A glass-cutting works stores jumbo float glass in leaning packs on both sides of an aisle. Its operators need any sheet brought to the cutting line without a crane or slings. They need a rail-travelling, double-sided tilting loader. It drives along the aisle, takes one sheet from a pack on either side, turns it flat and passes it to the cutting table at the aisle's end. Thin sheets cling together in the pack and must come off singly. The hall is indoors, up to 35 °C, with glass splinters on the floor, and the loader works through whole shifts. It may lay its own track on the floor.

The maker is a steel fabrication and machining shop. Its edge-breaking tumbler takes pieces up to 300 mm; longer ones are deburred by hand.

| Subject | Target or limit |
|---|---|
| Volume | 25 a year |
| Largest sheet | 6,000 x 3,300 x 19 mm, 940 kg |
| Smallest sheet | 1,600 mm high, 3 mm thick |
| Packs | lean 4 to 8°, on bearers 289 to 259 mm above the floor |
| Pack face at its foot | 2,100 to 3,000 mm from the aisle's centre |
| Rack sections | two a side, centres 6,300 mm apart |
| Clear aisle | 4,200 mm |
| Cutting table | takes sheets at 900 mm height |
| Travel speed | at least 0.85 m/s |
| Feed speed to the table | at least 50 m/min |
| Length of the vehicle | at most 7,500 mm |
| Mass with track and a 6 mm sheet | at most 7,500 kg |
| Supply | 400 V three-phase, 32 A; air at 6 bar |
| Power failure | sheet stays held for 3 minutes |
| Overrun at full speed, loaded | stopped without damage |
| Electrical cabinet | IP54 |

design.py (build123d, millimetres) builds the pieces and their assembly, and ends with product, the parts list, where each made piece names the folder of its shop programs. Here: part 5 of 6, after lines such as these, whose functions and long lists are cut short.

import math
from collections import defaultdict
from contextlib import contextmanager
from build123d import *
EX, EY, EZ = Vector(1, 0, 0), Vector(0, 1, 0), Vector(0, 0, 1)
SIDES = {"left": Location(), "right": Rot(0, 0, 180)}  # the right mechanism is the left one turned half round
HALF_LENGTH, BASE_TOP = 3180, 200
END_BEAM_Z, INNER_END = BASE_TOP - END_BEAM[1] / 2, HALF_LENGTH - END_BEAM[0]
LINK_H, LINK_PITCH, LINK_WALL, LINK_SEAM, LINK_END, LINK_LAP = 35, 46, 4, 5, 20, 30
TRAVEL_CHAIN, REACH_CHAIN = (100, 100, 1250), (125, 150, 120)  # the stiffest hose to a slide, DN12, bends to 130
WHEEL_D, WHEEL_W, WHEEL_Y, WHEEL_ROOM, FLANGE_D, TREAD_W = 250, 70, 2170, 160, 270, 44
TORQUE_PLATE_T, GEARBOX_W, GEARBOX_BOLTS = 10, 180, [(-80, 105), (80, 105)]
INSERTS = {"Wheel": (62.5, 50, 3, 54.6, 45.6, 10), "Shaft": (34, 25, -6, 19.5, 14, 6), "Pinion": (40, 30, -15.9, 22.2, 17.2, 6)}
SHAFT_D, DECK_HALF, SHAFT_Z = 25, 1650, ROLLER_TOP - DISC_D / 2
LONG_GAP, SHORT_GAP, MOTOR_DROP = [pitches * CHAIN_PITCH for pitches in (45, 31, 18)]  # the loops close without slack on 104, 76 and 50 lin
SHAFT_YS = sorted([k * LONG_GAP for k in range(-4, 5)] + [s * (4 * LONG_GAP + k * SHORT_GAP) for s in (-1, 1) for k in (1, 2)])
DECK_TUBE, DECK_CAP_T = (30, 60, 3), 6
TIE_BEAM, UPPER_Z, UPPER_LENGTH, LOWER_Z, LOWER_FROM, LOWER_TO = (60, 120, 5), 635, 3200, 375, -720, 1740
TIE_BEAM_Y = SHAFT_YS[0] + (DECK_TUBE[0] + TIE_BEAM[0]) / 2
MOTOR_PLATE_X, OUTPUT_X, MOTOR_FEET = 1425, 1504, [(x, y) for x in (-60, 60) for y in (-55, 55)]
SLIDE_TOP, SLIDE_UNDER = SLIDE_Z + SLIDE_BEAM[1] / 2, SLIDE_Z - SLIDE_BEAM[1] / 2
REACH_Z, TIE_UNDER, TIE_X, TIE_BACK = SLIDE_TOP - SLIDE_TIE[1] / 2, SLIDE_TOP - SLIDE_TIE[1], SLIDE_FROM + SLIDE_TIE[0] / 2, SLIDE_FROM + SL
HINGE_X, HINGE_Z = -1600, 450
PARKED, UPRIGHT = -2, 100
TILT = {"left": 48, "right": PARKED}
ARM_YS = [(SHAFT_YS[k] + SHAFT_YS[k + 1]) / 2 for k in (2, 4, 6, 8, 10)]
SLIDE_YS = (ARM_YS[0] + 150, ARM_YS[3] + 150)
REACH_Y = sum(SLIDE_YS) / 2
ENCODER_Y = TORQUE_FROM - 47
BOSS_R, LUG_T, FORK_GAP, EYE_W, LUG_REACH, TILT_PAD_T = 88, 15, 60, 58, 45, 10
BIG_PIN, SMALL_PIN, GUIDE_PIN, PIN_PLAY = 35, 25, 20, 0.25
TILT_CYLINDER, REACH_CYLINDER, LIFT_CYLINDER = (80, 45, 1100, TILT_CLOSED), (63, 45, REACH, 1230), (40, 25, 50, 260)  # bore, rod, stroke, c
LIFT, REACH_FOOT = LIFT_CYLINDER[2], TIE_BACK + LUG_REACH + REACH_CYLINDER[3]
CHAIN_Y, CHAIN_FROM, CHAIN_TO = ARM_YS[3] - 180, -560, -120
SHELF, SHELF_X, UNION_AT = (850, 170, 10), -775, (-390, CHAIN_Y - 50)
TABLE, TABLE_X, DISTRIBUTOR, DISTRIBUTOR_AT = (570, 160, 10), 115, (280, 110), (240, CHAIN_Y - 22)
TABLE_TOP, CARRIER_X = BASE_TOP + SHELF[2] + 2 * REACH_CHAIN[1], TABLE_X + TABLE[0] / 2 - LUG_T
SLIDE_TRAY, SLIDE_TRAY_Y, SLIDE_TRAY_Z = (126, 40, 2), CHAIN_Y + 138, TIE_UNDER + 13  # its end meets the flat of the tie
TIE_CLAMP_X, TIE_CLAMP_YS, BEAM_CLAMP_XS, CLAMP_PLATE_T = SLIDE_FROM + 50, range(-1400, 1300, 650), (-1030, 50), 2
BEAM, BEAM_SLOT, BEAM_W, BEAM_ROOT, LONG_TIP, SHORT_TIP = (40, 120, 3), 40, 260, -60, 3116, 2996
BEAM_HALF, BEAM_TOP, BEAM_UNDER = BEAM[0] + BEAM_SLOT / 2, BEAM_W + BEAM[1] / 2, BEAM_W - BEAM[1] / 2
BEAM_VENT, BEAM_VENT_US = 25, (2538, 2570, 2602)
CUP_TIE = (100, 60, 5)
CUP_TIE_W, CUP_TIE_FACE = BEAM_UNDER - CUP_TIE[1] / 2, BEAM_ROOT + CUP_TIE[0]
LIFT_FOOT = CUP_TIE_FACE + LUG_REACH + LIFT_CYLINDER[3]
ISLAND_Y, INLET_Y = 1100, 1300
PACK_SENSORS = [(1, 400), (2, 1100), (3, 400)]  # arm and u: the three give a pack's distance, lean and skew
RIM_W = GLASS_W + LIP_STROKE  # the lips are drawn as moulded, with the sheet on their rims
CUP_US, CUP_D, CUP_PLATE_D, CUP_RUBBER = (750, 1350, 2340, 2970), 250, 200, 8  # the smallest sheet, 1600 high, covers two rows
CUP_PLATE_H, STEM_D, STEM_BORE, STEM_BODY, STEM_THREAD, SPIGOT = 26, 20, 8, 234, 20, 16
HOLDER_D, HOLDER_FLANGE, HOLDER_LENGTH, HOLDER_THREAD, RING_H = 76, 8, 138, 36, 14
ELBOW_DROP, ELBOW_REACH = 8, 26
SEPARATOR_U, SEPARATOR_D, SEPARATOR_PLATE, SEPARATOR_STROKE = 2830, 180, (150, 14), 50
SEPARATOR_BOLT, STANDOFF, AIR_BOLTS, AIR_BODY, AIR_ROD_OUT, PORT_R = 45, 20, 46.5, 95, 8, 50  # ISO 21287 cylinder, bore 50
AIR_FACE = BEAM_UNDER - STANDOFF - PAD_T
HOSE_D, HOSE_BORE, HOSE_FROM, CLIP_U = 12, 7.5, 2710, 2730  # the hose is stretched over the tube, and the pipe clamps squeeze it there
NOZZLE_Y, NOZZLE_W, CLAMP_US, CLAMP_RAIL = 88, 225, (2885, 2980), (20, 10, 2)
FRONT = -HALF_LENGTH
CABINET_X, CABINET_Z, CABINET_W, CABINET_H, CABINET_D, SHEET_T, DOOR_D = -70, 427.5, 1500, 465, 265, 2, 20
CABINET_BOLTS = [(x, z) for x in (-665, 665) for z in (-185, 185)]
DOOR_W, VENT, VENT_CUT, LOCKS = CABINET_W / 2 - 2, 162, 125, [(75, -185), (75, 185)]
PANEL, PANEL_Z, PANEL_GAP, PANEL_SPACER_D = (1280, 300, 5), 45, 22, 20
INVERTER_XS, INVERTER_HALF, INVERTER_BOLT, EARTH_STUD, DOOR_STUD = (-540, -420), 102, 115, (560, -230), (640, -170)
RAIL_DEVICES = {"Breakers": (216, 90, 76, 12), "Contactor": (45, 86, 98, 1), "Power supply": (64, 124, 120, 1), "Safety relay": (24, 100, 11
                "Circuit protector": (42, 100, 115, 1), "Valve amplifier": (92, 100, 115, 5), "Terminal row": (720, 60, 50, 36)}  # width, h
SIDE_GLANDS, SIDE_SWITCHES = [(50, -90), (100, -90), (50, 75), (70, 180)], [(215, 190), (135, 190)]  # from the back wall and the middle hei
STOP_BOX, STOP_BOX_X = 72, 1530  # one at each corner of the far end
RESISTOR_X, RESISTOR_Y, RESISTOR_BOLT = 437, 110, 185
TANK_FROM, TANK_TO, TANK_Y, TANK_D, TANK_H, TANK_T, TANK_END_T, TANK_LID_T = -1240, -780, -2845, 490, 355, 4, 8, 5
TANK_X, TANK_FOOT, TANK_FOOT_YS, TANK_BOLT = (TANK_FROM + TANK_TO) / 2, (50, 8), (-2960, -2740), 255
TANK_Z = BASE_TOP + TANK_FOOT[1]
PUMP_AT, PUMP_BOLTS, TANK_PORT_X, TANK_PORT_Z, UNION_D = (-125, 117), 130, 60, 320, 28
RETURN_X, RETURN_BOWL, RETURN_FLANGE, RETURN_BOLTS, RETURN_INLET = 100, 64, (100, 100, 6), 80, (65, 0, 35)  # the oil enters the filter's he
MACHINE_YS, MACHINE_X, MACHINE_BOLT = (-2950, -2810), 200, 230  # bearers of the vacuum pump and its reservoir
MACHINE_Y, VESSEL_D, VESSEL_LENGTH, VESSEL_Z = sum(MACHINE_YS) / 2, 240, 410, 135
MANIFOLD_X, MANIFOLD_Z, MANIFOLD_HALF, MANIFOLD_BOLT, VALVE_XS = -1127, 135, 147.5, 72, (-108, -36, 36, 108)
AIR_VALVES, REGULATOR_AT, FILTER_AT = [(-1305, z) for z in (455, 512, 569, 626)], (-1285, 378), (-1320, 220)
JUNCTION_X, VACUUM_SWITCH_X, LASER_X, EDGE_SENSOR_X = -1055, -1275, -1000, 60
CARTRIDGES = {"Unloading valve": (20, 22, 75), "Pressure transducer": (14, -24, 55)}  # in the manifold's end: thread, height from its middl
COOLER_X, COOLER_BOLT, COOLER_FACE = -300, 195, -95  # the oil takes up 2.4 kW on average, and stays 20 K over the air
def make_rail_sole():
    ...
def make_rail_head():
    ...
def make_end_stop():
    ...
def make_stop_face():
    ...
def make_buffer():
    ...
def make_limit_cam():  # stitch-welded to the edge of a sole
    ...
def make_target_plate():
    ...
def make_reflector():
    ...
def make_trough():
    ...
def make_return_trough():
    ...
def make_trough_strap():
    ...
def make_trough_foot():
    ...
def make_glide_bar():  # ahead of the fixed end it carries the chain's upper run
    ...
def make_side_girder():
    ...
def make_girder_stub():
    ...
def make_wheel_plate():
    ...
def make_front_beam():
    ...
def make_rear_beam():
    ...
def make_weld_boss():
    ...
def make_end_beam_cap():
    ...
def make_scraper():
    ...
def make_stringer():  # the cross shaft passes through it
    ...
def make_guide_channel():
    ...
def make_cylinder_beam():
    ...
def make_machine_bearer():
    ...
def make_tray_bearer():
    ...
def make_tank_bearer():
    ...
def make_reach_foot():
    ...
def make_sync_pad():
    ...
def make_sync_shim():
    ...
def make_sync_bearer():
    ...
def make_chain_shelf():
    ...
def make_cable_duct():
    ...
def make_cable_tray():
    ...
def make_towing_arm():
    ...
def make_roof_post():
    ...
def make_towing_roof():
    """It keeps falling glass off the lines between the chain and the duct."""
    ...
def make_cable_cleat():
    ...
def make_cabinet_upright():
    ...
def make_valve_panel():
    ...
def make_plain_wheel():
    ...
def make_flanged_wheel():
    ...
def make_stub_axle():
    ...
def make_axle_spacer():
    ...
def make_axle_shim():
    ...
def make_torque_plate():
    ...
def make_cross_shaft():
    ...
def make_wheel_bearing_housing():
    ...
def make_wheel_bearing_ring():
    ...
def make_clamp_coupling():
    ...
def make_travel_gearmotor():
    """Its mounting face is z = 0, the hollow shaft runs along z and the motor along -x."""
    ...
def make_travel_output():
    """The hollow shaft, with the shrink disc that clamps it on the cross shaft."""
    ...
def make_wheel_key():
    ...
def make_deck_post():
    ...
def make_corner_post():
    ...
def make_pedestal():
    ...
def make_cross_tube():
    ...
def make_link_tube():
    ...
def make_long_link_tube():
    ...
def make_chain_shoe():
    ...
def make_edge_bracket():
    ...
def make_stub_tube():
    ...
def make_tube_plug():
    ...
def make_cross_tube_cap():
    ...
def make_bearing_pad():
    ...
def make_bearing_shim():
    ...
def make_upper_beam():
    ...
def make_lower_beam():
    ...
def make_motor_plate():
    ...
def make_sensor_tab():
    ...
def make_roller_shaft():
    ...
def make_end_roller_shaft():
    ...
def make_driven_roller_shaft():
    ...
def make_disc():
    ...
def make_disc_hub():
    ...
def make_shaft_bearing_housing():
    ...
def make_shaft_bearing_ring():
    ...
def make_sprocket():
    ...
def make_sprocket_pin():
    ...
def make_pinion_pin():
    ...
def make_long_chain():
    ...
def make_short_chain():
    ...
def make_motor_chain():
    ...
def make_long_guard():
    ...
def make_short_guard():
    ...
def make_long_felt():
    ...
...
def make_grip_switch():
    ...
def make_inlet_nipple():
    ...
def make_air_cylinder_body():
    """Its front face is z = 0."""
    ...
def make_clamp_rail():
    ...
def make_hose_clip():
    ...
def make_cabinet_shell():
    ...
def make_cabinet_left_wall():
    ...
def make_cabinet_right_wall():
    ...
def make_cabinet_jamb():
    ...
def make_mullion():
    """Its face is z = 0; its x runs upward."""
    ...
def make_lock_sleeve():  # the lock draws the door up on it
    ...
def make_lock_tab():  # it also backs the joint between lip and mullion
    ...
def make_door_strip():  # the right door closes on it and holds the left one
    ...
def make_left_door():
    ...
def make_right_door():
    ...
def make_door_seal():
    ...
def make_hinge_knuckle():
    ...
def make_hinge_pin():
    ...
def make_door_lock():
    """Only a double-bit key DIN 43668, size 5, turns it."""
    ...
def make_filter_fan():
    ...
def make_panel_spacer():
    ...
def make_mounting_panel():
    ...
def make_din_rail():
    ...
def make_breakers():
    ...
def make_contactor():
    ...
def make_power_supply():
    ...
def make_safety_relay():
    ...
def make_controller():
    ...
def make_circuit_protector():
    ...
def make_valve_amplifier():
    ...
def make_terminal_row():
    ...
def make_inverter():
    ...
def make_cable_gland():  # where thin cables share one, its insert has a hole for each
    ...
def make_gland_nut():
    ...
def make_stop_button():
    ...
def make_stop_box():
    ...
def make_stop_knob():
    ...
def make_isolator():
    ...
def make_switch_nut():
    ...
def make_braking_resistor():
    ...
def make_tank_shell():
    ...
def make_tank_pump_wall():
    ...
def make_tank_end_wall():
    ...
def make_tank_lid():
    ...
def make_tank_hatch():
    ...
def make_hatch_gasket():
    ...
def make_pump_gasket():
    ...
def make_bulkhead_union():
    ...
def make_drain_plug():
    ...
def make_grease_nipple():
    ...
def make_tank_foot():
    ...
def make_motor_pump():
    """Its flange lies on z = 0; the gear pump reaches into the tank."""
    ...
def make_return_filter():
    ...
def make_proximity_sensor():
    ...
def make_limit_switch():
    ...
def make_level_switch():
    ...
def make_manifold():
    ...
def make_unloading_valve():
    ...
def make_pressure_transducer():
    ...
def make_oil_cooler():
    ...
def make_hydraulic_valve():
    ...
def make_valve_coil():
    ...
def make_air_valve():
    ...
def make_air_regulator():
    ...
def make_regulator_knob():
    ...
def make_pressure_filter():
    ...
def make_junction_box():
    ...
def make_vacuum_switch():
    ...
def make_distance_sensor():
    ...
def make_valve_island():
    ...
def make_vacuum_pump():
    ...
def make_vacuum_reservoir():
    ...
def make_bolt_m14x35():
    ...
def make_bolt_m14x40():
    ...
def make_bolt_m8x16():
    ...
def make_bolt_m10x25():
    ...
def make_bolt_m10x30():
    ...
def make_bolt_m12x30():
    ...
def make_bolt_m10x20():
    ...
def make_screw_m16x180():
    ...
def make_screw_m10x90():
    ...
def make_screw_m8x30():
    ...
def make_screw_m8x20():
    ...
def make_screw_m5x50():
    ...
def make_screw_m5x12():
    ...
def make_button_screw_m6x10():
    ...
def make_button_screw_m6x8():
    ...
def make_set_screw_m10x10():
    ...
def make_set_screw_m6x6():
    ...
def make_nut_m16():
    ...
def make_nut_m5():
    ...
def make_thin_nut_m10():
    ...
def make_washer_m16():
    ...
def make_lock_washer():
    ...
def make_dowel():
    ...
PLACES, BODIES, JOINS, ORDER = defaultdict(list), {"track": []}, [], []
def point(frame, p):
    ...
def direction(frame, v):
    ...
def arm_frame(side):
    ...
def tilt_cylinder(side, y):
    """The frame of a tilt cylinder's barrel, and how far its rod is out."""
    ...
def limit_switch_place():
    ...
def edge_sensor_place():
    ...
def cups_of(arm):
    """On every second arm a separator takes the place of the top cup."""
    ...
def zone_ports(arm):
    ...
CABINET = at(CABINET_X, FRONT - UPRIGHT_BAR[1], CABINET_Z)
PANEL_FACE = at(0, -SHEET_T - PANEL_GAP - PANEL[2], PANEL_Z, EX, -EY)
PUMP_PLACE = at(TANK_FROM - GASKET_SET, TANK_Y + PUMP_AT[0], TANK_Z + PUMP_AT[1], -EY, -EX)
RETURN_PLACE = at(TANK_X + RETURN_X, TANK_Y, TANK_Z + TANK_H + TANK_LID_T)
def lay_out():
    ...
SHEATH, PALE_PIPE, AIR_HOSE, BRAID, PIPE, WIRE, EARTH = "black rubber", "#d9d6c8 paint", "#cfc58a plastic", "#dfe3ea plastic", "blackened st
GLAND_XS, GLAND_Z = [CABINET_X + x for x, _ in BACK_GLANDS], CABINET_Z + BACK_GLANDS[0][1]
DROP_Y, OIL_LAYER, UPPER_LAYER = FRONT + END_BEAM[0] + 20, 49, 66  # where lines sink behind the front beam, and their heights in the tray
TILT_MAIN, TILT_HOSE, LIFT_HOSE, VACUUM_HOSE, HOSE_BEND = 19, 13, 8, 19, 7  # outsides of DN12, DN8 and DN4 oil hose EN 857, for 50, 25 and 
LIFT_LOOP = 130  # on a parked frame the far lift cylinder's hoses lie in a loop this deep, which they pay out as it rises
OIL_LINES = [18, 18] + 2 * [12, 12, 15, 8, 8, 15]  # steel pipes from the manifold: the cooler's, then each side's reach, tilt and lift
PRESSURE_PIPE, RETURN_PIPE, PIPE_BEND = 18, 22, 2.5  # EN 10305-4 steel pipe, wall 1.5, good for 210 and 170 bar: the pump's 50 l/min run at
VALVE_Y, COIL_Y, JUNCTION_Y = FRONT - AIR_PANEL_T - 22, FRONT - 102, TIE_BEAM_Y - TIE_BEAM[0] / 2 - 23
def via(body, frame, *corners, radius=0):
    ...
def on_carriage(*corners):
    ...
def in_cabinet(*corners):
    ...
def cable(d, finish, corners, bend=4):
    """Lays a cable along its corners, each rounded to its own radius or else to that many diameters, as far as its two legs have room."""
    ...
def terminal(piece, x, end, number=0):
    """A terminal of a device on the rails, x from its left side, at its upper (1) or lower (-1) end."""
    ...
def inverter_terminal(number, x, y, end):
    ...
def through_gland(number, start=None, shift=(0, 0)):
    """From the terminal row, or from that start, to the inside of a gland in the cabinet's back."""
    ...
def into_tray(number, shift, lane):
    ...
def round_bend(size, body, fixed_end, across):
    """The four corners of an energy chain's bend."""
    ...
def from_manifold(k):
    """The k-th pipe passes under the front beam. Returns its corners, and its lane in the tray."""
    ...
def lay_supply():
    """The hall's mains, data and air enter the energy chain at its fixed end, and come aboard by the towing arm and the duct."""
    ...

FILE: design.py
def wire_cabinet():
    half, upper, middle, lower = CABINET_W / 2, 202, 33, -105
    links = [(5, upper, terminal("Breakers", 27 + 54 * k, 1), end) for k, end in enumerate([*[terminal("Contactor", 15, 1, n) for n in (0, 2, 3)], terminal("Power supply", 30, 1)])]
    links += [(4, upper, terminal("Contactor", 8 + 14 * k, 1, 1), inverter_terminal(k, -30, -45, 1)) for k in range(2)]
    links += [(3, upper, terminal("Controller", 20 + 20 * k, 1), inverter_terminal(k, 30, -45, 1)) for k in range(2)]
    links += [(4, upper, inverter_terminal(0, 42, -45, 1), inverter_terminal(1, -12, -45, 1))]
    links += [(2, upper, terminal(source, x, 1), terminal("Contactor", 36, 1, k)) for k, (source, x) in enumerate((("Safety relay", 4), ("Safety relay", 10), ("Controller", 120), ("Controller", 90)))]
    links += [(3, upper, terminal("Controller", x, 1), terminal("Safety relay", to, 1)) for x, to in ((70, 21), (110, 16))]
    links += [(5, middle, terminal("Contactor", 15, -1), terminal("Contactor", 15, -1, 1))]
    links += [(5, middle, terminal("Contactor", 15, -1, k), terminal("Terminal row", x, 1)) for k, x in ((2, 12), (3, 684))]
    links += [(4, middle, terminal("Power supply", 12, -1), terminal("Terminal row", 230, 1)), (4, middle, terminal("Power supply", 52, -1), terminal("Circuit protector", 6, 1))]
    links += [(3, middle, terminal("Circuit protector", 20 + 14 * k, 1), end) for k, end in enumerate((terminal("Safety relay", 6, -1), terminal("Controller", 20, -1)))]
    links += [(6, lower, terminal("Circuit protector", 20, -1), terminal("Terminal row", 690, -1))]
    links += [(3, middle, terminal(source, x, -1), terminal("Valve amplifier", to, 1)) for source, x, to in (("Safety relay", 18, 35), ("Controller", 240, 80))]
    links += [(6, middle, terminal("Controller", 130, -1), terminal("Terminal row", 510, 1)), (5, lower, terminal("Valve amplifier", 35, -1), terminal("Terminal row", 710, -1))]
    for k, (d, z, *pair) in enumerate(links):
        (xa, _, za), (xb, _, zb), y = *pair, -40 - 5 * (k % 5)
        cable(d, WIRE, in_cabinet((xa, y, za), (xa, y, z + 5 * (k % 3 - 1) * (z > 0)), (xb, y, z + 5 * (k % 3 - 1) * (z > 0)), (xb, y, zb)))
    (stop_y, stop_z), (switch_y, switch_z), (x, y, z), (relay_x, _, relay_z) = *SIDE_SWITCHES, terminal("Breakers", 9, 1), terminal("Safety relay", 12, 0)
    cable(10, SHEATH, in_cabinet((half - 52, 10 - switch_y, switch_z), (half - 52, -90, switch_z), (half - 180, -115, 213), (x, -115, 213), (x, y, 213), (x, y, z)))
    cable(5, WIRE, in_cabinet((half - 45, -stop_y, stop_z), (relay_x, -stop_y, stop_z), (relay_x, -stop_y, relay_z), (relay_x, PANEL_FACE.position.Y - RAIL_DEVICES["Safety relay"][2], relay_z)))
    front, door = PANEL_FACE.position.Y - RAIL_DEVICES["Terminal row"][2], SHEET_T + PANEL_GAP + 8 - CABINET_D - DOOR_D
    for s, along in ((-1, 50), (1, 650)):  # each door's fan and earth
        x, _, z = terminal("Terminal row", along, 0)
        lead = [(s * (half - DOOR_W / 2), -230, 0), (s * (half - DOOR_W / 2), -210, 0), (s * (half - 90), -235, -80), (s * (half - 90), -205, -120), (x, -200, z), (x, front, z)]
        for pole in (-3, 3):
            cable(3, WIRE, via("carriage", CABINET * Pos(pole, 0, pole), *lead))
        stud_x, stud_z = s * DOOR_STUD[0], DOOR_STUD[1]
        cable(5, EARTH, in_cabinet((stud_x, door, stud_z), (stud_x, -215, stud_z), (s * (half - 40), -215, stud_z), (s * (half - 40), -165, stud_z), (x + 20 * s, -165, stud_z), (x + 20 * s, -165, z), (x + 20 * s, front, z)))
    (x, y, z), (stud_x, stud_z) = terminal("Terminal row", 630, -1), EARTH_STUD
    cable(5, EARTH, in_cabinet((x, y, z), (x, -50, PANEL_Z + stud_z), (stud_x, -50, PANEL_Z + stud_z), (stud_x, -SHEET_T - PANEL_GAP - 4, PANEL_Z + stud_z)))
    bolt_x, bolt_z = CABINET_BOLTS[2]  # and on to the carriage
    cable(5, EARTH, in_cabinet((stud_x + 6.5, -SHEET_T - PANEL_GAP - 4, bolt_z), (bolt_x, -SHEET_T - PANEL_GAP - 4, bolt_z), (bolt_x, -SHEET_T - 6.4, bolt_z)))


def wire_motors():
    half, (roller_y, roller_z), (resistor_y, resistor_z) = CABINET_W / 2, *SIDE_GLANDS[2:]
    cable(14, SHEATH, through_gland(0, inverter_terminal(0, 20, -90, -1)) + on_carriage((GLAND_XS[0], -WHEEL_Y - 330, GLAND_Z)))
    cable(16, SHEATH, through_gland(1) + on_carriage((GLAND_XS[1], FRONT + 74, GLAND_Z)) + via("carriage", PUMP_PLACE, (136, 125, 205), (55, 125, 205)))
    cable(10, SHEATH, through_gland(7) + on_carriage((GLAND_XS[7], MACHINE_Y - 80, GLAND_Z)))
    loop = [(x, FRONT + 70, z) for x, z in ((1110, 470), (1400, 335), (1545, 480), (1470, 690), (1290, 715))]
    box_x, motor_z = MOTOR_PLATE_X - 180, SHAFT_Z - MOTOR_DROP
    cable(17, SHEATH, in_cabinet(inverter_terminal(1, 0, -160, 1), (INVERTER_XS[1], -160, 208), (half - 190, -160, 208), (half - 90, -roller_y, roller_z), (half + 110, -roller_y, roller_z))
          + on_carriage(*loop, (box_x, TIE_BEAM_Y + 60, 715), (box_x, SHAFT_YS[1] - 190, motor_z), (box_x, SHAFT_YS[1] - 135, motor_z)), 7)
    top = CABINET_H / 2 + 60
    cable(9, SHEATH, in_cabinet(inverter_terminal(0, 0, -resistor_y, 1), (INVERTER_XS[0], -resistor_y, 195), (half - 120, -resistor_y, 195), (half - 50, -resistor_y, resistor_z), (half + 70, -resistor_y, resistor_z),
                                (half + 70, -resistor_y, top), (RESISTOR_X + 175, -resistor_y, top)))

def wire_valves_and_sensors():
    z, face, over = UPPER_Z - 12, JUNCTION_Y - 22, UPPER_Z + TIE_BEAM[1] / 2 + 25
    cable(12, SHEATH, through_gland(2) + on_carriage((GLAND_XS[2], FRONT + 62, GLAND_Z), (GLAND_XS[2], face + 7, z), (JUNCTION_X + 77.5, face + 7, z)))
    for k, (x, height) in enumerate(AIR_VALVES):
        socket = JUNCTION_X - 20 - 15 * k
        cable(5, SHEATH, on_carriage((x + 95, VALVE_Y, height), (socket, VALVE_Y, height), (socket, face - 40, z + 10), (socket, face, z + 10)))
    for k, x in enumerate(MANIFOLD_X + x for x in VALVE_XS):  # one plug serves both coils of a valve
        socket = JUNCTION_X - 60 + 40 * k
        cable(5, SHEATH, on_carriage((x, COIL_Y, MANIFOLD_Z + 120), (x, COIL_Y, 320), (x + 30, face - 50, 320), (socket, face - 30, z - 10), (socket, face, z - 10)))
        cable(5, SHEATH, on_carriage(*[(x + out, COIL_Y, MANIFOLD_Z + up) for out, up in ((12, -92), (36, -92), (36, 92), (12, 92))]))
    for k, x in enumerate((MANIFOLD_X - MANIFOLD_BOLT, MANIFOLD_X + MANIFOLD_BOLT)):  # the lifts' cartridge valves
        socket = JUNCTION_X + 10 + 25 * k
        cable(5, SHEATH, on_carriage((x, FRONT - 45, MANIFOLD_Z + 80), (x, FRONT - 72, MANIFOLD_Z + 80), (x, FRONT - 72, 335), (x + 30, face - 60, 335), (socket, face - 40, z + 10), (socket, face, z + 10)))
    for k, (_, up, length) in enumerate(CARTRIDGES.values()):
        x, out, y, socket = MANIFOLD_X + MANIFOLD_HALF + length, MANIFOLD_X + 250 + 10 * k, FRONT - 40, JUNCTION_X + 50 + 15 * k
        cable(5, SHEATH, on_carriage((x, y, MANIFOLD_Z + up), (out, y, MANIFOLD_Z + up), (out, y, 480), (socket, face - 40, z + 10), (socket, face, z + 10)))
    x, y, top = point(limit_switch_place(), (0, 0, DECK_CAP_T + 35))
    limit, socket, past = [(x, y, top + 60), (x, y, top)], JUNCTION_X - 70, -UPPER_LENGTH / 2 - 30
    cable(6, AIR_HOSE, on_carriage((socket, face + 8, z + 22.5), (socket, face + 8, over - 12), (past, face + 8, over - 12), (past, y, over - 12), (x, y, z), limit[-1]))
    cable(6, AIR_HOSE, into_tray(3, (3, -4), 78) + via("carriage", SIDES["right"], (-78, y - 70, UPPER_LAYER), (x + 70, y - 70, UPPER_LAYER), (x + 70, y - 70, top + 60), *limit))
    fan = [(GLAND_XS[4], MACHINE_Y + 50, GLAND_Z + 5), (GLAND_XS[4], MACHINE_Y + 50, BASE_TOP + 195), (COOLER_X + 55, MACHINE_Y + 50, BASE_TOP + 195)]
    cable(6, SHEATH, through_gland(4, shift=(0, 5)) + on_carriage(*fan))
    cable(5, SHEATH, on_carriage((TANK_X - 100, TANK_Y, TANK_Z + TANK_H + TANK_LID_T + 35), (TANK_X - 100, TANK_Y, over - 8), (TANK_X - 100, JUNCTION_Y, over - 8), (TANK_X - 100, JUNCTION_Y, z + 22.5)))
    cable(5, AIR_HOSE, on_carriage((VACUUM_SWITCH_X + 31, TIE_BEAM_Y, over), (JUNCTION_X + 50, TIE_BEAM_Y, over), (JUNCTION_X + 50, JUNCTION_Y, over), (JUNCTION_X + 50, JUNCTION_Y, z + 22.5)))
    x, y, tail = point(edge_sensor_place(), (0, 0, DECK_CAP_T - 30))
    edge = [(x, y, tail - 80), (x, y, tail)]
    sweep_over = [(along, y - 10, height) for along, height in ((615, 560), (615, 815), (420, 780), (130, 815), (130, tail - 80))]
    cable(6, SHEATH, through_gland(6, shift=(0, 5)) + on_carriage((GLAND_XS[6], y + 15, GLAND_Z + 5), *sweep_over, *edge), 6)
    distance = [(LASER_X + 100, DROP_Y + 80, UPPER_LAYER), (LASER_X + 100, FRONT - 22, UPPER_LAYER), (LASER_X + 100, FRONT - 22, END_BEAM_Z), (LASER_X + 50, FRONT - 22, END_BEAM_Z)]
    for shift, far_end in ((-4, [(x, DROP_Y, UPPER_LAYER), (x, DROP_Y, tail - 200), *edge]), (4, distance)):
        cable(5, SHEATH, into_tray(4, (shift, 0), shift) + on_carriage((shift, HALF_LENGTH - 280, UPPER_LAYER)) + via("carriage", SIDES["right"], *far_end))
    y, side = JUNCTION_Y - 14, STOP_BOX_X - STOP_BOX / 2  # the two stop boxes, in series
    to_box = via("carriage", SIDES["right"], (-14, DROP_Y, UPPER_LAYER), (-14, y, UPPER_Z - 12), (-side, y, UPPER_Z - 12))
    cable(6, SHEATH, into_tray(5, (3, -4), 14) + to_box)
    cable(6, SHEATH, via("carriage", SIDES["right"], (-side, y, UPPER_Z + 20), (side, y, UPPER_Z + 20)))


def pipe_power_unit():
    """Pump, pressure filter, manifold; the returning oil passes the cooler and the manifold again on its way to the return filter."""
    x, wall, z, y, (filter_x, filter_z) = TANK_X + TANK_PORT_X, TANK_Y - TANK_D / 2, TANK_Z + TANK_PORT_Z, FRONT - 28, FILTER_AT
    pump_x, pump_y, pump_z = point(PUMP_PLACE, (0, 45, -90))
    cable(PRESSURE_PIPE, PIPE, on_carriage((pump_x, pump_y, pump_z), (pump_x, pump_y, z), (x, pump_y, z), (x, wall + 22, z)), PIPE_BEND)
    cable(PRESSURE_PIPE, PALE_PIPE, on_carriage((x, wall - 22, z), (x, y, z), (x, y, filter_z + 80), (filter_x, y, filter_z + 80), (filter_x, y, filter_z + 27)), PIPE_BEND)
    cable(PRESSURE_PIPE, PIPE, on_carriage((filter_x + 38, y, filter_z + 14), (filter_x + 90, y, filter_z + 14), (filter_x + 90, y, MANIFOLD_Z + 50)), PIPE_BEND)
    outlet, beside, inlet = MANIFOLD_X + 125, TANK_TO + 30, point(RETURN_PLACE, RETURN_INLET)
    behind_cabinet = [(outlet, y, MANIFOLD_Z + 50), (outlet, y, 240), (x + 45, y, 270), (x + 95, wall - 25, z - 20), (beside, wall - 25, z - 20)]
    cable(RETURN_PIPE, PALE_PIPE, on_carriage(*behind_cabinet, (beside, TANK_Y - 130, z - 20), (beside, *inlet[1:]), inlet), PIPE_BEND)
    for k, x in enumerate((COOLER_X + 40, COOLER_X - 120)):
        corners, _ = from_manifold(k)
        _, y, low = corners[-1]
        cable(OIL_LINES[k], PIPE, on_carriage(*corners, (x, y, low), (x, y, BASE_TOP + 45), (x, MACHINE_Y + COOLER_FACE, BASE_TOP + 45)), 3)


def pipe_air_and_vacuum():
    """The regulator feeds the stack of air valves; the vacuum pump empties the reservoir, which has a line to its switch."""
    x, heights = REGULATOR_AT[0] - 10, [z for _, z in AIR_VALVES]
    for low, high in zip([REGULATOR_AT[1] + 28, *[z + 23 for z in heights]], heights):
        cable(12, AIR_HOSE, on_carriage((x, VALVE_Y, low), (x, VALVE_Y, high - 23)))
    x, y, z = MACHINE_X - 130, MACHINE_Y, BASE_TOP + VESSEL_Z
    cable(VACUUM_HOSE, SHEATH, on_carriage((x, y + 40, z + 120), (x, y + 180, z + 120), (130, y + 180, 53), (130, -y - 180, 53), (130, -y - 180, z), (130, -y, z), (VESSEL_LENGTH / 2 - MACHINE_X, -y, z)))
    over = UPPER_Z + TIE_BEAM[1] / 2 + 30
    back, x, wall = TIE_BEAM_Y + 60, -80, -MACHINE_Y - VESSEL_D / 2
    cable(6, AIR_HOSE, on_carriage((VACUUM_SWITCH_X, TIE_BEAM_Y + 25, over), (VACUUM_SWITCH_X, back, over), (x, back, over), (x, y + 130, over - 150), (x, y + 130, UPPER_LAYER),
                                   (x, wall - 60, UPPER_LAYER), (x, wall - 60, z), (x, wall, z)))


def rise(side, run, y, z):
    """A line goes on along its lane in the tray, and rises from it at that side's y."""
    lane, y = run[-1][1], point(SIDES[side], (0, y, 0))[1]
    return run + on_carriage((lane.X, y, lane.Z), (lane.X, y, z))


def through_chain(side, across):
    fixed_end = SIDES[side] * Pos(CHAIN_FROM, CHAIN_Y, BASE_TOP + SHELF[2])
    return via("carriage", fixed_end, (2 * LINK_END, across, LINK_H / 2)) + round_bend(REACH_CHAIN, f"{side} slide", fixed_end, across)


def along_slide_tray(d, x, across, z):
    """From the table's height down into the slide's tray at x, along it, and up to z short of the hinge."""
    y, floor = SLIDE_TRAY_Y + across, SLIDE_TRAY_Z + SLIDE_TRAY[2] + d / 2
    return [(x, y, TABLE_TOP + LINK_H / 2), (x, y, floor), (HINGE_X + 750, y, floor), (HINGE_X + 480, y, z)]


def round_hinge(side, lane, z):
    return via(f"{side} slide", SIDES[side], (HINGE_X + 300, lane, z), (HINGE_X + 130, lane, z)) + via(f"{side} frame", arm_frame(side), (150, lane, 45))


def to_near_beam(d, x, across):
    """Along the slide's tray, through the clamps on the tie, and back toward the near beam."""
    z, shift = SLIDE_TOP + CLAMP_PLATE_T + d / 2, 8 - across
    turn = SLIDE_YS[0] + 105 + shift
    return along_slide_tray(d, x, across, z) + [(TIE_CLAMP_X + shift, SLIDE_TRAY_Y + across, z), (TIE_CLAMP_X + shift, turn, z), (HINGE_X + 200, turn, z)]


def pipe_side(side, number):
    """Steel pipes run along the tray to the reach cylinder and the union block. Hoses go on through the energy chain to the distributor, and from it to the cylinders"""
    frame, arm, slide, low, high = SIDES[side], arm_frame(side), f"{side} slide", BASE_TOP + SHELF[2] + LINK_H / 2, TABLE_TOP + LINK_H / 2
    (union_x, union_y), (block_x, block_y), pipes = UNION_AT, DISTRIBUTOR_AT, []
    for k in range(2 + 6 * number, 8 + 6 * number):
        corners, lane = from_manifold(k)
        pipes.append((OIL_LINES[k], on_carriage(*corners, (lane, corners[-1][1], OIL_LAYER))))
    for k, ((d, run), port) in enumerate(zip(pipes, cylinder_ports(REACH_CYLINDER, SMALL_PIN))):
        x, y, z = REACH_FOOT - port.X, REACH_Y - 90 - 14 * k, REACH_Z + port.Z
        cable(d, PIPE, rise(side, run, y, z + 45) + via("carriage", frame, (x, y, z + 45), (x, REACH_Y, z + 45), (x, REACH_Y, z)), 3)
    for (d, run), hose, port, across in zip(pipes[2:], (TILT_MAIN, LIFT_HOSE, LIFT_HOSE, TILT_MAIN), (-42, -12, 12, 42), (-52, -37.5, -28.5, -14)):
        cable(d, PIPE, rise(side, run, union_y + port, low) + via("carriage", frame, (union_x + 20, union_y + port, low)), 3)
        cable(hose, SHEATH, via("carriage", frame, (union_x - 20, union_y + port, low)) + through_chain(side, across)
              + via(slide, frame, (CHAIN_TO + 2 * LINK_END, CHAIN_Y + across, high), (block_x - DISTRIBUTOR[0] / 2, block_y + port, high)), HOSE_BEND)
    outlets = [(block_x + 34 * (k - 3.5), block_y + DISTRIBUTOR[1] / 2, high) for k in range(8)]
    (near, far), (rear, front), z = SLIDE_YS, cylinder_ports(TILT_CYLINDER, BIG_PIN), SLIDE_TOP + CLAMP_PLATE_T + TILT_HOSE / 2
    for k, on_barrel in enumerate(([(200, -70, 110), rear + EZ * 46, rear], [(240, -70, 60), (400, 0, 56), front - Vector(150, 0, 8), front + Vector(-80, 0, 46), front + EZ * 46, front])):  # with elbows at the ports
        first, second, y = outlets[2 + k], outlets[5 - k], near + 7 - 14 * k
        to_near = [first, *to_near_beam(TILT_HOSE, first[0], 20 + 13.5 * k), (HINGE_X + 450, y, z), (150, y, z), (second[0], near + 70, z)]
        to_far = [second, (second[0], SLIDE_TRAY_Y - 25, high), (second[0], far - 90, z), (second[0], far + 85, z)]
        for n, corners in enumerate((to_near, to_far)):
            cable(TILT_HOSE, SHEATH, via(slide, frame, *corners) + via(f"{side} tilt barrel {n + 1}", tilt_cylinder(side, SLIDE_YS[n])[0], *on_barrel), HOSE_BEND)
    for k, (s, port) in enumerate(zip((-1, 1), cylinder_ports(LIFT_CYLINDER, SMALL_PIN))):
        first, second, u, w, z = outlets[k], outlets[6 + k], LIFT_FOOT - port.X, CUP_TIE_W + port.Z, SLIDE_TOP + 20
        to_near = [first, *to_near_beam(LIFT_HOSE, first[0], 9 * k), (HINGE_X + 420 - 40 * k, near + 150, z), (HINGE_X + 420 - 40 * k, near + 64 * s, z)]
        to_far = [second, *along_slide_tray(LIFT_HOSE, second[0], 45 + 9 * k, z)]
        for y, corners, loop in ((near, to_near, 0), (far, to_far, LIFT_LOOP if TILT[side] == PARKED else 0)):
            lane = y + 64 * s
            cable(LIFT_HOSE, SHEATH, via(slide, frame, *corners) + round_hinge(side, lane, z) + via(f"{side} frame", arm, (u + loop, lane, 45), (u + loop, lane, w + 45), (u, y, w + 45), (u, y, w)), HOSE_BEND)


def serve_side(side, number):
    """Vacuum, air and leads pass through the energy chain, follow the slide's tray and go round the hinge"""
    frame, arm, slide, cups = SIDES[side], arm_frame(side), f"{side} slide", f"{side} cup frame"
    sign, low, high, upper = direction(frame, EY)[1], BASE_TOP + SHELF[2] + LINK_H / 2, TABLE_TOP + LINK_H / 2, SLIDE_TOP + 22

    def onto_table(run, across):
        y = CHAIN_Y + across
        return rise(side, run, y + 12, low) + via("carriage", frame, (UNION_AT[0] - 40, y + 12, low)) + through_chain(side, across) + via(slide, frame, (10 - across, y, high))

    def onto_frame(run, d, across, in_tray, lane):
        return onto_table(run, across) + via(slide, frame, *along_slide_tray(d, 40 - across, in_tray, upper)) + round_hinge(side, lane, upper)

    transducer = [(REACH_FOOT - 45, REACH_Y - 75, REACH_Z), (REACH_FOOT - 45, REACH_Y - 0.6 * REACH_CYLINDER[0], REACH_Z)]
    cable(5, SHEATH, rise(side, into_tray(6, (4 * sign, -3), 90 + 4 * sign), *transducer[0][1:]) + via("carriage", frame, *transducer))
    tie_u, z = BEAM_ROOT + CUP_TIE[0] / 2, BASE_TOP + VESSEL_Z
    x, y = 11 * sign - 117, 2600 + 30 * sign
    vacuum = on_carriage((x, -MACHINE_Y - VESSEL_D / 2, z), (x, y, z), (x, y, 53))
    cable(VACUUM_HOSE, SHEATH, onto_frame(vacuum, VACUUM_HOSE, 14, -20, INLET_Y) + via(cups, arm, (260, INLET_Y, 45), (260, INLET_Y, CUP_TIE_W), (CUP_TIE_FACE + 50, INLET_Y, CUP_TIE_W)))
    feeds = [(SHEATH, into_tray(3 + 2 * number, (0, 4), -60 * sign))]
    for k, (x, z) in enumerate(AIR_VALVES[number::2]):  # working air and blow-off air
        lane = -sign * (25 + 12 * k)
        round_pipe = [(x + 150, VALVE_Y - 50, z - 12), (x + 390, VALVE_Y - 40, z), (x + 430, FRONT + 22, z + 25)]
        feeds.append((AIR_HOSE, on_carriage((x, VALVE_Y - 37, z), (x, VALVE_Y - 75, z), *round_pipe, (lane, FRONT + 45, z), (lane, DROP_Y, z - 90), (lane, DROP_Y, UPPER_LAYER))))
    for k, (finish, run) in enumerate(feeds):
        lane = ISLAND_Y - 45 + 14 * k
        cable(8, finish, onto_frame(run, 8, 54 - 11 * k, 9 * k - 55, lane) + via(cups, arm, (150, lane, BEAM_UNDER + 25), (tie_u + 30, lane, BEAM_UNDER + 25)), 6)
    behind, x = ENCODER_Y - TORQUE_PLATE_T - 50, HINGE_X + 460
    encoder = [(x, SLIDE_YS[0] + 180, upper), (x, behind - 30, upper), (HINGE_X + 150, behind - 30, HINGE_Z), (HINGE_X, behind - 30, HINGE_Z), (HINGE_X, behind, HINGE_Z)]
    cable(5, SHEATH, onto_table(into_tray(3 + 2 * number, (-3, -4), -9 - 60 * sign), 0) + via(slide, frame, *to_near_beam(5, 40, -7.5), *encoder))


def pipe_cup_frame(side):
    """Each cup has a hose from its arm's zone valve; valves, switches and sensors have leads from the island. The separators' lines run inside the beams and leave by their sides."""
    cups, arm, tie_u = f"{side} cup frame", arm_frame(side), BEAM_ROOT + CUP_TIE[0] / 2
    elbow = BEAM_TOP - HOLDER_LENGTH - STEM_THREAD - SPIGOT - ELBOW_DROP

    def along_tie(k, y):
        """The island's k-th lead lies along the tie's face, under the beams."""
        u, w, socket = CUP_TIE_FACE + 3 + 3.5 * (k % 5), BEAM_UNDER - 5.5 + 3.5 * (k // 5), ISLAND_Y + 5 * k
        return [(tie_u + 30, socket, BEAM_UNDER + 25), (u, socket, BEAM_UNDER + 25), (u, socket, w), (u, y, w)]

    for k, (number, u) in enumerate(PACK_SENSORS, 5):
        y, w = ARM_YS[number], BEAM_UNDER - 2
        cable(3, SHEATH, via(cups, arm, *along_tie(k, y + 40), (u - 60, y + 40, w), (u, y, w), (u, y, BEAM_TOP + DECK_CAP_T - 30)))
    for k, y in enumerate(SLIDE_YS, 8):  # the lift cylinders' end switches
        lead, u, w = along_tie(k, y), LIFT_FOOT - 165, BEAM_UNDER + 35
        cable(3, SHEATH, via(cups, arm, *lead, (lead[-1][0], y, w)) + via(f"{side} frame", arm, (u, y, w), (u, y, CUP_TIE_W + 0.6 * LIFT_CYLINDER[0])))
    for k, y in enumerate(ARM_YS):
        way = math.copysign(1, y - ISLAND_Y)
        lead = along_tie(k, y - way * 50)
        cable(3, SHEATH, via(cups, arm, *lead, (lead[-1][0], y - way * 35, BEAM_UNDER - 8.8)))
        for a, b in zone_ports(k):
            cable(3, SHEATH, via(cups, arm, *[(CUP_TIE_FACE + u, y + a * out, CUP_TIE_W + b * out) for u, out in ((64, 1), (85, 1), (85, 0.25), (70, 0.25))]))
        for u, lane in zip(cups_of(k), (-45, 45, -54, 54)):
            cable(8, SHEATH, via(cups, arm, (CUP_TIE_FACE + 34, y + lane, CUP_TIE_W), (150, y + lane, CUP_TIE_W), (250, y + lane, BEAM_UNDER - 6), (u - 150, y + lane, BEAM_UNDER - 6), (u - 80, y, elbow), (u - ELBOW_REACH, y, elbow)))
    for n, y in enumerate(ARM_YS[1::2]):
        out, body_u, nipple = y + NOZZLE_Y, SEPARATOR_U - 32, RIM_W - CUP_RUBBER - SEPARATOR_PLATE[1] - 22
        to_cylinder = [via(cups, arm, (u, out, w), (u + 160, y - 16, w), (body_u, y - 16, w)) for u, w in zip(BEAM_VENT_US[:1] + BEAM_VENT_US, (AIR_FACE - 9, AIR_FACE - 48, AIR_FACE - 86))]
        to_cup = via(cups, arm, (BEAM_VENT_US[1], out, nipple - 28), (body_u - 100, y - PORT_R, nipple - 28)) + via(f"{side} separator {n + 1}", arm, (SEPARATOR_U, y - PORT_R, nipple - 28), (SEPARATOR_U, y - PORT_R, nipple))
        to_nozzle = via(cups, arm, (HOSE_FROM - 40, out, NOZZLE_W), (HOSE_FROM, out, NOZZLE_W))
        lines = [(6, SHEATH, 0, -4, to_cylinder[0]), (4, SHEATH, 0, 4, to_cylinder[1]), (6, SHEATH, 1, -4, to_cylinder[2]), (6, SHEATH, 1, 4, to_cup), (8, BRAID, 2, 0, to_nozzle)]
        for k, (d, finish, vent, rise, tail) in enumerate(lines):
            start, root, w, inside, u = ISLAND_Y - 20 + 40 * n, BEAM_ROOT - 12, BEAM_UNDER + 11 + 7.5 * k, y + BEAM_HALF - 14 - 7 * vent, BEAM_VENT_US[vent]
            cable(d, finish, via(cups, arm, (tie_u - 30, start, w), (root, start, w), (root, inside, w), (u - 250, inside, w), (u - 120, inside, BEAM_W + rise), (u, inside, BEAM_W + rise), (u, out, BEAM_W + rise)) + tail)


def lay_cables():
    lay_supply()
    wire_cabinet()
    wire_motors()
    wire_valves_and_sensors()
    pipe_power_unit()
    pipe_air_and_vacuum()
    for number, side in enumerate(SIDES):
        pipe_side(side, number)
        serve_side(side, number)
        pipe_cup_frame(side)


# ---------------------------------------------------------------- the product


def thread(male, d, pitch, start, end):
    return {"male": male, "d": d, "pitch": pitch, "from": list(start), "to": list(end)}


def on_axis(male, d, pitch, z0, z1):
    return [thread(male, d, pitch, (0, 0, z0), (0, 0, z1))]


def grub_thread(kind):
    d, bore, _, _, z, grub = INSERTS[kind]
    return [thread(False, grub, {6: 1, 10: 1.5}[grub], (-d / 2, 0, z), (-bore / 2, 0, z))]


def made(material, finish, *names, **more):
    return {name: {"folder": name.lower().replace(" ", "_"), "material": material, "finish": finish, **more} for name in names}


def bought(what, material, finish, grams, **more):
    return {"bought": what, "material": material, "finish": finish, "grams": grams, **more}


def copies(name, piece):
    return [place * piece for place in PLACES[name]]


GREY, ARM_GREY, CABINET_GREY, MAROON, BLACK = "#a6adb6 paint", "#9fa8ba paint", "#b2b4b9 paint", "#6e1433 paint", "#17181a paint"
S235, S355, ALUMINIUM = "mild steel S235", "structural steel S355", "aluminium 6061-T6"
TRAVEL_MOTOR = "bevel gearmotor 400 V 3 kW, gearbox 19:1, 75 rpm, 360 N m, spring brake, hollow shaft 50 with shrink disc clamp"
ROLLER_MOTOR = "helical gear motor 400 V 1.5 kW, gearbox 7.5:1, 191 rpm, 72 N m, spring brake 10 N m"
WHEEL_BEARING = "flanged bearing unit UCF210, shaft 50, bolts 111 apart, sealed, with grub screw, 35 kN"
SHAFT_BEARING = "light pillow block bearing UP005, shaft 25, 32 high, bolts 90 apart, sealed, with grub screw"
PINION_BEARING = "pillow block bearing UCP206, shaft 30, 43 high, bolts 121 apart, sealed, with grub screw"
EYES = f"made to order with greased spherical bearing eyes and spacers {EYE_W} wide"
TILT_UNIT = f"hydraulic cylinder 80/45 x 1100, {EYES} for 35 mm pins, rod eye adjustable, 180 bar, cushioned, with load-holding valves"
REACH_UNIT = f"hydraulic cylinder 63/45 x 1000, {EYES} for 25 mm pins, 180 bar, cushioned, with check valves and position transducer"
LIFT_UNIT = f"hydraulic cylinder 40/25 x 50, {EYES} for 25 mm pins, 180 bar, with check valves and two end switches"
TRAVEL_CARRIER = "gliding energy chain with lids, inside 100 x 27, bend radius 100, 112 links of 46, end brackets with strain relief"
REACH_CARRIER = "energy chain with lids and separators, inside 125 x 27, bend radius 150, 26 links of 46, end brackets with strain relief"
AIR_UNIT = "compact air cylinder ISO 21287, bore 50, stroke 50, with two reed switches"
ENCODER = "absolute rotary encoder 58 mm, 24 V, square flange, 10 mm shaft"
OIL_VALVE = "proportional directional valve 4/3, ISO 4401 size 03, two coils 24 V 30 W"
REGULATOR = "air filter regulator G1/2 with gauge and shut-off knob"
STOP_STATION = "emergency stop button in a box, 40 mm head, two opening contacts, IP65"

if __name__ == "__main__":
    lay_out()
    lay_cables()
    assembly = Compound(children=[
        *copies("Rail sole", make_rail_sole()),  # Rail sole
        *copies("Rail head", make_rail_head()),  # Rail head
        *copies("End stop", make_end_stop()),  # End stop
        *copies("Stop face", make_stop_face()),  # Stop face
        *copies("Limit cam", make_limit_cam()),  # Limit cam
        *copies("Buffer", make_buffer()),  # Buffer
        *copies("Target plate", make_target_plate()),  # Target plate
        *copies("Reflector", make_reflector()),  # Reflector
        *copies("Trough", make_trough()),  # Trough
        *copies("Return trough", make_return_trough()),  # Return trough
        *copies("Trough strap", make_trough_strap()),  # Trough strap
        *copies("Trough foot", make_trough_foot()),  # Trough foot
        *copies("Glide bar", make_glide_bar()),  # Glide bar
        *copies("Bolt M8x16", make_bolt_m8x16()),  # Bolt M8x16
        *copies("Front beam", make_front_beam()),  # Front beam
        *copies("Stringer", make_stringer()),  # Stringer
        *copies("Side girder", make_side_girder()),  # Side girder
        *copies("Wheel plate", make_wheel_plate()),  # Wheel plate
        *copies("Girder stub", make_girder_stub()),  # Girder stub
        *copies("Rear beam", make_rear_beam()),  # Rear beam
        *copies("Tank bearer", make_tank_bearer()),  # Tank bearer
        *copies("End beam cap", make_end_beam_cap()),  # End beam cap
        *copies("Weld boss", make_weld_boss()),  # Weld boss
        *copies("Machine bearer", make_machine_bearer()),  # Machine bearer
        *copies("Cylinder beam", make_cylinder_beam()),  # Cylinder beam
        *copies("Tray bearer", make_tray_bearer()),  # Tray bearer
        *copies("Cable tray", make_cable_tray()),  # Cable tray
        *copies("Reach foot", make_reach_foot()),  # Reach foot
        *copies("Guide channel", make_guide_channel()),  # Guide channel
        *copies("Sync pad", make_sync_pad()),  # Sync pad
        *copies("Support lug", make_support_lug()),  # Support lug
        *copies("Pin keeper", make_pin_keeper()),  # Pin keeper
        *copies("Sync bearer", make_sync_bearer()),  # Sync bearer
        *copies("Chain shelf", make_chain_shelf()),  # Chain shelf
        *copies("Sensor tab", make_sensor_tab()),  # Sensor tab
        *copies("Cable duct", make_cable_duct()),  # Cable duct
        *copies("Towing arm", make_towing_arm()),  # Towing arm
        *copies("Roof post", make_roof_post()),  # Roof post
        *copies("Towing roof", make_towing_roof()),  # Towing roof
        *copies("Cabinet upright", make_cabinet_upright()),  # Cabinet upright
        *copies("Valve panel", make_valve_panel()),  # Valve panel
        *copies("Torque plate", make_torque_plate()),  # Torque plate
        *copies("Deck post", make_deck_post()),  # Deck post
        *copies("Cross tube", make_cross_tube()),  # Cross tube
        *copies("Cross tube cap", make_cross_tube_cap()),  # Cross tube cap
        *copies("Stub tube", make_stub_tube()),  # Stub tube
        *copies("Link tube", make_link_tube()),  # Link tube
        *copies("Edge bracket", make_edge_bracket()),  # Edge bracket
        *copies("Long link tube", make_long_link_tube()),  # Long link tube
        *copies("Corner post", make_corner_post()),  # Corner post
        *copies("Upper beam", make_upper_beam()),  # Upper beam
        *copies("Bearing pad", make_bearing_pad()),  # Bearing pad
        *copies("Pedestal", make_pedestal()),  # Pedestal
        *copies("Lower beam", make_lower_beam()),  # Lower beam
        *copies("Motor plate", make_motor_plate()),  # Motor plate
        *copies("Duct grommet", make_duct_grommet()),  # Duct grommet
        *copies("Tube plug", make_tube_plug()),  # Tube plug
        *copies("Proximity sensor", make_proximity_sensor()),  # Proximity sensor
        *copies("Limit switch", make_limit_switch()),  # Limit switch
        *copies("Scraper", make_scraper()),  # Scraper
        *copies("Bolt M10x20", make_bolt_m10x20()),  # Bolt M10x20
        *copies("Travel gearmotor", make_travel_gearmotor()),  # Travel gearmotor
        *copies("Travel output", make_travel_output()),  # Travel output
        *copies("Bolt M12x30", make_bolt_m12x30()),  # Bolt M12x30
        *copies("Cross shaft", make_cross_shaft()),  # Cross shaft
        *copies("Clamp coupling", make_clamp_coupling()),  # Clamp coupling
        *copies("Wheel bearing housing", make_wheel_bearing_housing()),  # Wheel bearing housing
        *copies("Wheel bearing ring", make_wheel_bearing_ring()),  # Wheel bearing ring
        *copies("Bolt M14x35", make_bolt_m14x35()),  # Bolt M14x35
        *copies("Axle spacer", make_axle_spacer()),  # Axle spacer
        *copies("Flanged wheel", make_flanged_wheel()),  # Flanged wheel
        *copies("Stub axle", make_stub_axle()),  # Stub axle
        *copies("Wheel key", make_wheel_key()),  # Wheel key
        *copies("Axle shim", make_axle_shim()),  # Axle shim
        *copies("Set screw M10x10", make_set_screw_m10x10()),  # Set screw M10x10
        *copies("Plain wheel", make_plain_wheel()),  # Plain wheel
        *copies("Tank shell", make_tank_shell()),  # Tank shell
        *copies("Tank pump wall", make_tank_pump_wall()),  # Tank pump wall
        *copies("Tank end wall", make_tank_end_wall()),  # Tank end wall
        *copies("Bulkhead union", make_bulkhead_union()),  # Bulkhead union
        *copies("Tank lid", make_tank_lid()),  # Tank lid
        *copies("Tank foot", make_tank_foot()),  # Tank foot
        *copies("Drain plug", make_drain_plug()),  # Drain plug
        *copies("Hatch gasket", make_hatch_gasket()),  # Hatch gasket
        *copies("Tank hatch", make_tank_hatch()),  # Tank hatch
        *copies("Screw M5x12", make_screw_m5x12()),  # Screw M5x12
        *copies("Pump gasket", make_pump_gasket()),  # Pump gasket
        *copies("Motor pump", make_motor_pump()),  # Motor pump
        *copies("Bolt M10x25", make_bolt_m10x25()),  # Bolt M10x25
        *copies("Return filter", make_return_filter()),  # Return filter
        *copies("Level switch", make_level_switch()),  # Level switch
        *copies("Vacuum pump", make_vacuum_pump()),  # Vacuum pump
        *copies("Vacuum reservoir", make_vacuum_reservoir()),  # Vacuum reservoir
        *copies("Oil cooler", make_oil_cooler()),  # Oil cooler
        *copies("Manifold", make_manifold()),  # Manifold
        *copies("Unloading valve", make_unloading_valve()),  # Unloading valve
        *copies("Pressure transducer", make_pressure_transducer()),  # Pressure transducer
        *copies("Screw M10x90", make_screw_m10x90()),  # Screw M10x90
        *copies("Hydraulic valve", make_hydraulic_valve()),  # Hydraulic valve
        *copies("Valve coil", make_valve_coil()),  # Valve coil
        *copies("Screw M5x50", make_screw_m5x50()),  # Screw M5x50
        *copies("Air valve", make_air_valve()),  # Air valve
        *copies("Pressure filter", make_pressure_filter()),  # Pressure filter
        *copies("Air regulator", make_air_regulator()),  # Air regulator
        *copies("Regulator knob", make_regulator_knob()),  # Regulator knob
        *copies("Cable cleat", make_cable_cleat()),  # Cable cleat
        *copies("Junction box", make_junction_box()),  # Junction box
        *copies("Vacuum switch", make_vacuum_switch()),  # Vacuum switch
        *copies("Distance sensor", make_distance_sensor()),  # Distance sensor
        *copies("Stop box", make_stop_box()),  # Stop box
        *copies("Stop knob", make_stop_knob()),  # Stop knob
        *copies("Cabinet shell", make_cabinet_shell()),  # Cabinet shell
        *copies("Cabinet left wall", make_cabinet_left_wall()),  # Cabinet left wall

        *copies("Cabinet right wall", make_cabinet_right_wall()),  # Cabinet right wall
        *copies("Hinge knuckle", make_hinge_knuckle()),  # Hinge knuckle
        *copies("Lock tab", make_lock_tab()),  # Lock tab
        *copies("Cabinet jamb", make_cabinet_jamb()),  # Cabinet jamb
        *copies("Mullion", make_mullion()),  # Mullion
        *copies("Panel spacer", make_panel_spacer()),  # Panel spacer
        *copies("Mounting panel", make_mounting_panel()),  # Mounting panel
        *copies("DIN rail", make_din_rail()),  # DIN rail
        *copies("Controller", make_controller()),  # Controller
        *copies("Safety relay", make_safety_relay()),  # Safety relay
        *copies("Power supply", make_power_supply()),  # Power supply
        *copies("Contactor", make_contactor()),  # Contactor
        *copies("Breakers", make_breakers()),  # Breakers
        *copies("Valve amplifier", make_valve_amplifier()),  # Valve amplifier
        *copies("Circuit protector", make_circuit_protector()),  # Circuit protector
        *copies("Terminal row", make_terminal_row()),  # Terminal row
        *copies("Inverter", make_inverter()),  # Inverter
        *copies("Screw M8x20", make_screw_m8x20()),  # Screw M8x20
        *copies("Cable gland", make_cable_gland()),  # Cable gland
        *copies("Gland nut", make_gland_nut()),  # Gland nut
        *copies("Stop button", make_stop_button()),  # Stop button
        *copies("Switch nut", make_switch_nut()),  # Switch nut
        *copies("Isolator", make_isolator()),  # Isolator
        *copies("Braking resistor", make_braking_resistor()),  # Braking resistor
        *copies("Nut M5", make_nut_m5()),  # Nut M5
        *copies("Left door", make_left_door()),  # Left door
        *copies("Door strip", make_door_strip()),  # Door strip
        *copies("Door seal", make_door_seal()),  # Door seal
        *copies("Filter fan", make_filter_fan()),  # Filter fan
        *copies("Hinge pin", make_hinge_pin()),  # Hinge pin
        *copies("Right door", make_right_door()),  # Right door
        *copies("Lock sleeve", make_lock_sleeve()),  # Lock sleeve
        *copies("Door lock", make_door_lock()),  # Door lock
        *copies("Slide tie", make_slide_tie()),  # Slide tie
        *copies("Slide beam", make_slide_beam()),  # Slide beam
        *copies("Near tie end", make_near_tie_end()),  # Near tie end
        *copies("Far tie end", make_far_tie_end()),  # Far tie end
        *copies("Nut bar", make_nut_bar()),  # Nut bar
        *copies("Rack", make_rack()),  # Rack
        *copies("Wear strip", make_wear_strip()),  # Wear strip
        *copies("Saddle", make_saddle()),  # Saddle
        *copies("Locating saddle", make_locating_saddle()),  # Locating saddle
        *copies("Pilot dowel", make_pilot_dowel()),  # Pilot dowel
        *copies("Tilt pad", make_tilt_pad()),  # Tilt pad
        *copies("Tilt foot", make_tilt_foot()),  # Tilt foot
        *copies("Chain carrier", make_chain_carrier()),  # Chain carrier
        *copies("Slide tray", make_slide_tray()),  # Slide tray
        *copies("Chain table", make_chain_table()),  # Chain table
        *copies("Line clamp", make_line_clamp()),  # Line clamp
        *copies("Rod lug", make_rod_lug()),  # Rod lug
        *copies("Encoder bracket", make_encoder_bracket()),  # Encoder bracket
        *copies("Feeler cheek", make_feeler_cheek()),  # Feeler cheek
        *copies("Feeler cover", make_feeler_cover()),  # Feeler cover
        *copies("Feeler wheel", make_feeler_wheel()),  # Feeler wheel
        *copies("Small pin", make_small_pin()),  # Small pin
        *copies("Small shim", make_small_shim()),  # Small shim
        *copies("Small circlip", make_small_circlip()),  # Small circlip
        *copies("Roller shim", make_roller_shim()),  # Roller shim
        *copies("Track roller", make_track_roller()),  # Track roller
        *copies("Bolt M10x30", make_bolt_m10x30()),  # Bolt M10x30
        *copies("Distributor", make_distributor()),  # Distributor
        *copies("Support roller", make_support_roller()),  # Support roller
        *copies("Support bush", make_support_bush()),  # Support bush
        *copies("Support pin", make_support_pin()),  # Support pin
        *copies("Big shim", make_big_shim()),  # Big shim
        *copies("Big circlip", make_big_circlip()),  # Big circlip
        *copies("Sync shim", make_sync_shim()),  # Sync shim
        *copies("Pinion shaft", make_pinion_shaft()),  # Pinion shaft
        *copies("Pinion bearing housing", make_pinion_bearing_housing()),  # Pinion bearing housing
        *copies("Pinion bearing ring", make_pinion_bearing_ring()),  # Pinion bearing ring
        *copies("Set screw M6x6", make_set_screw_m6x6()),  # Set screw M6x6
        *copies("Pinion", make_pinion()),  # Pinion
        *copies("Pinion pin", make_pinion_pin()),  # Pinion pin
        *copies("Lock washer", make_lock_washer()),  # Lock washer
        *copies("Bolt M14x40", make_bolt_m14x40()),  # Bolt M14x40
        *copies("Reach barrel", make_reach_barrel()),  # Reach barrel
        *copies("Reach rod", make_reach_rod()),  # Reach rod
        *copies("Union block", make_union_block()),  # Union block
        *copies("Reach chain end", make_reach_chain_end()),  # Reach chain end
        *copies("Reach chain", make_reach_chain()),  # Reach chain
        *copies("Roller gearmotor", make_roller_gearmotor()),  # Roller gearmotor
        *copies("Roller output", make_roller_output()),  # Roller output
        *copies("Sprocket", make_sprocket()),  # Sprocket
        *copies("Sprocket pin", make_sprocket_pin()),  # Sprocket pin
        *copies("Thin nut M10", make_thin_nut_m10()),  # Thin nut M10
        *copies("Rest roller", make_rest_roller()),  # Rest roller
        *copies("Chain shoe", make_chain_shoe()),  # Chain shoe
        *copies("Bearing shim", make_bearing_shim()),  # Bearing shim
        *copies("Screw M8x30", make_screw_m8x30()),  # Screw M8x30
        *copies("End roller shaft", make_end_roller_shaft()),  # End roller shaft
        *copies("Shaft bearing housing", make_shaft_bearing_housing()),  # Shaft bearing housing
        *copies("Shaft bearing ring", make_shaft_bearing_ring()),  # Shaft bearing ring
        *copies("Disc", make_disc()),  # Disc
        *copies("Disc hub", make_disc_hub()),  # Disc hub
        *copies("Driven roller shaft", make_driven_roller_shaft()),  # Driven roller shaft
        *copies("Roller shaft", make_roller_shaft()),  # Roller shaft
        *copies("Motor chain", make_motor_chain()),  # Motor chain
        *copies("Short chain", make_short_chain()),  # Short chain
        *copies("Short guard", make_short_guard()),  # Short guard
        *copies("Short felt", make_short_felt()),  # Short felt
        *copies("Button screw M6x10", make_button_screw_m6x10()),  # Button screw M6x10
        *copies("Long chain", make_long_chain()),  # Long chain
        *copies("Long guard", make_long_guard()),  # Long guard
        *copies("Long felt", make_long_felt()),  # Long felt
        *copies("Bearing shell", make_bearing_shell()),  # Bearing shell
        *copies("Dowel", make_dowel()),  # Dowel
        *copies("Short torque tube", make_short_torque_tube()),  # Short torque tube
        *copies("Arm cheek", make_arm_cheek()),  # Arm cheek
        *copies("Journal", make_journal()),  # Journal
        *copies("Lever", make_lever()),  # Lever
        *copies("Torque tube", make_torque_tube()),  # Torque tube
        *copies("End torque tube", make_end_torque_tube()),  # End torque tube
        *copies("Arm spacer", make_arm_spacer()),  # Arm spacer
        *copies("Arm web", make_arm_web()),  # Arm web
        *copies("Lifting socket", make_lifting_socket()),  # Lifting socket
        *copies("Button screw M6x8", make_button_screw_m6x8()),  # Button screw M6x8
        *copies("Arm strut", make_arm_strut()),  # Arm strut
        *copies("Torque plug", make_torque_plug()),  # Torque plug
        *copies("Bearing ball", make_bearing_ball()),  # Bearing ball
        *copies("Encoder coupling", make_encoder_coupling()),  # Encoder coupling
        *copies("Bearing cap", make_bearing_cap()),  # Bearing cap
        *copies("Locating cap", make_locating_cap()),  # Locating cap
        *copies("Grease nipple", make_grease_nipple()),  # Grease nipple
        *copies("Screw M16x180", make_screw_m16x180()),  # Screw M16x180
        *copies("Encoder body", make_encoder_body()),  # Encoder body
        *copies("Encoder shaft", make_encoder_shaft()),  # Encoder shaft
        *copies("Encoder cover", make_encoder_cover()),  # Encoder cover
        *copies("Lift barrel", make_lift_barrel()),  # Lift barrel
        *copies("Lift rod", make_lift_rod()),  # Lift rod
        *copies("Cup tie", make_cup_tie()),  # Cup tie
        *copies("Cup tie cap", make_cup_tie_cap()),  # Cup tie cap
        *copies("Long beam tube", make_long_beam_tube()),  # Long beam tube
        *copies("Beam cap", make_beam_cap()),  # Beam cap
        *copies("Rest bracket", make_rest_bracket()),  # Rest bracket
        *copies("Short beam tube", make_short_beam_tube()),  # Short beam tube
        *copies("Root cap", make_root_cap()),  # Root cap
        *copies("Hose clip", make_hose_clip()),  # Hose clip
        *copies("Clamp rail", make_clamp_rail()),  # Clamp rail
        *copies("Beam grommet", make_beam_grommet()),  # Beam grommet
        *copies("Zone valve", make_zone_valve()),  # Zone valve
        *copies("Triple zone valve", make_triple_zone_valve()),  # Triple zone valve
        *copies("Grip switch", make_grip_switch()),  # Grip switch
        *copies("Rest bush", make_rest_bush()),  # Rest bush
        *copies("Rest stem", make_rest_stem()),  # Rest stem
        *copies("Washer M16", make_washer_m16()),  # Washer M16
        *copies("Nut M16", make_nut_m16()),  # Nut M16
        *copies("Rest spring", make_rest_spring()),  # Rest spring
        *copies("Spring seat", make_spring_seat()),  # Spring seat
        *copies("Inlet nipple", make_inlet_nipple()),  # Inlet nipple
        *copies("Valve island", make_valve_island()),  # Valve island
        *copies("Cup holder", make_cup_holder()),  # Cup holder
        *copies("Holder ring", make_holder_ring()),  # Holder ring
        *copies("Cup stem", make_cup_stem()),  # Cup stem
        *copies("Cup elbow", make_cup_elbow()),  # Cup elbow
        *copies("Cup spring", make_cup_spring()),  # Cup spring
        *copies("Cup plate", make_cup_plate()),  # Cup plate
        *copies("Cup lip", make_cup_lip()),  # Cup lip
        *copies("Air cylinder body", make_air_cylinder_body()),  # Air cylinder body
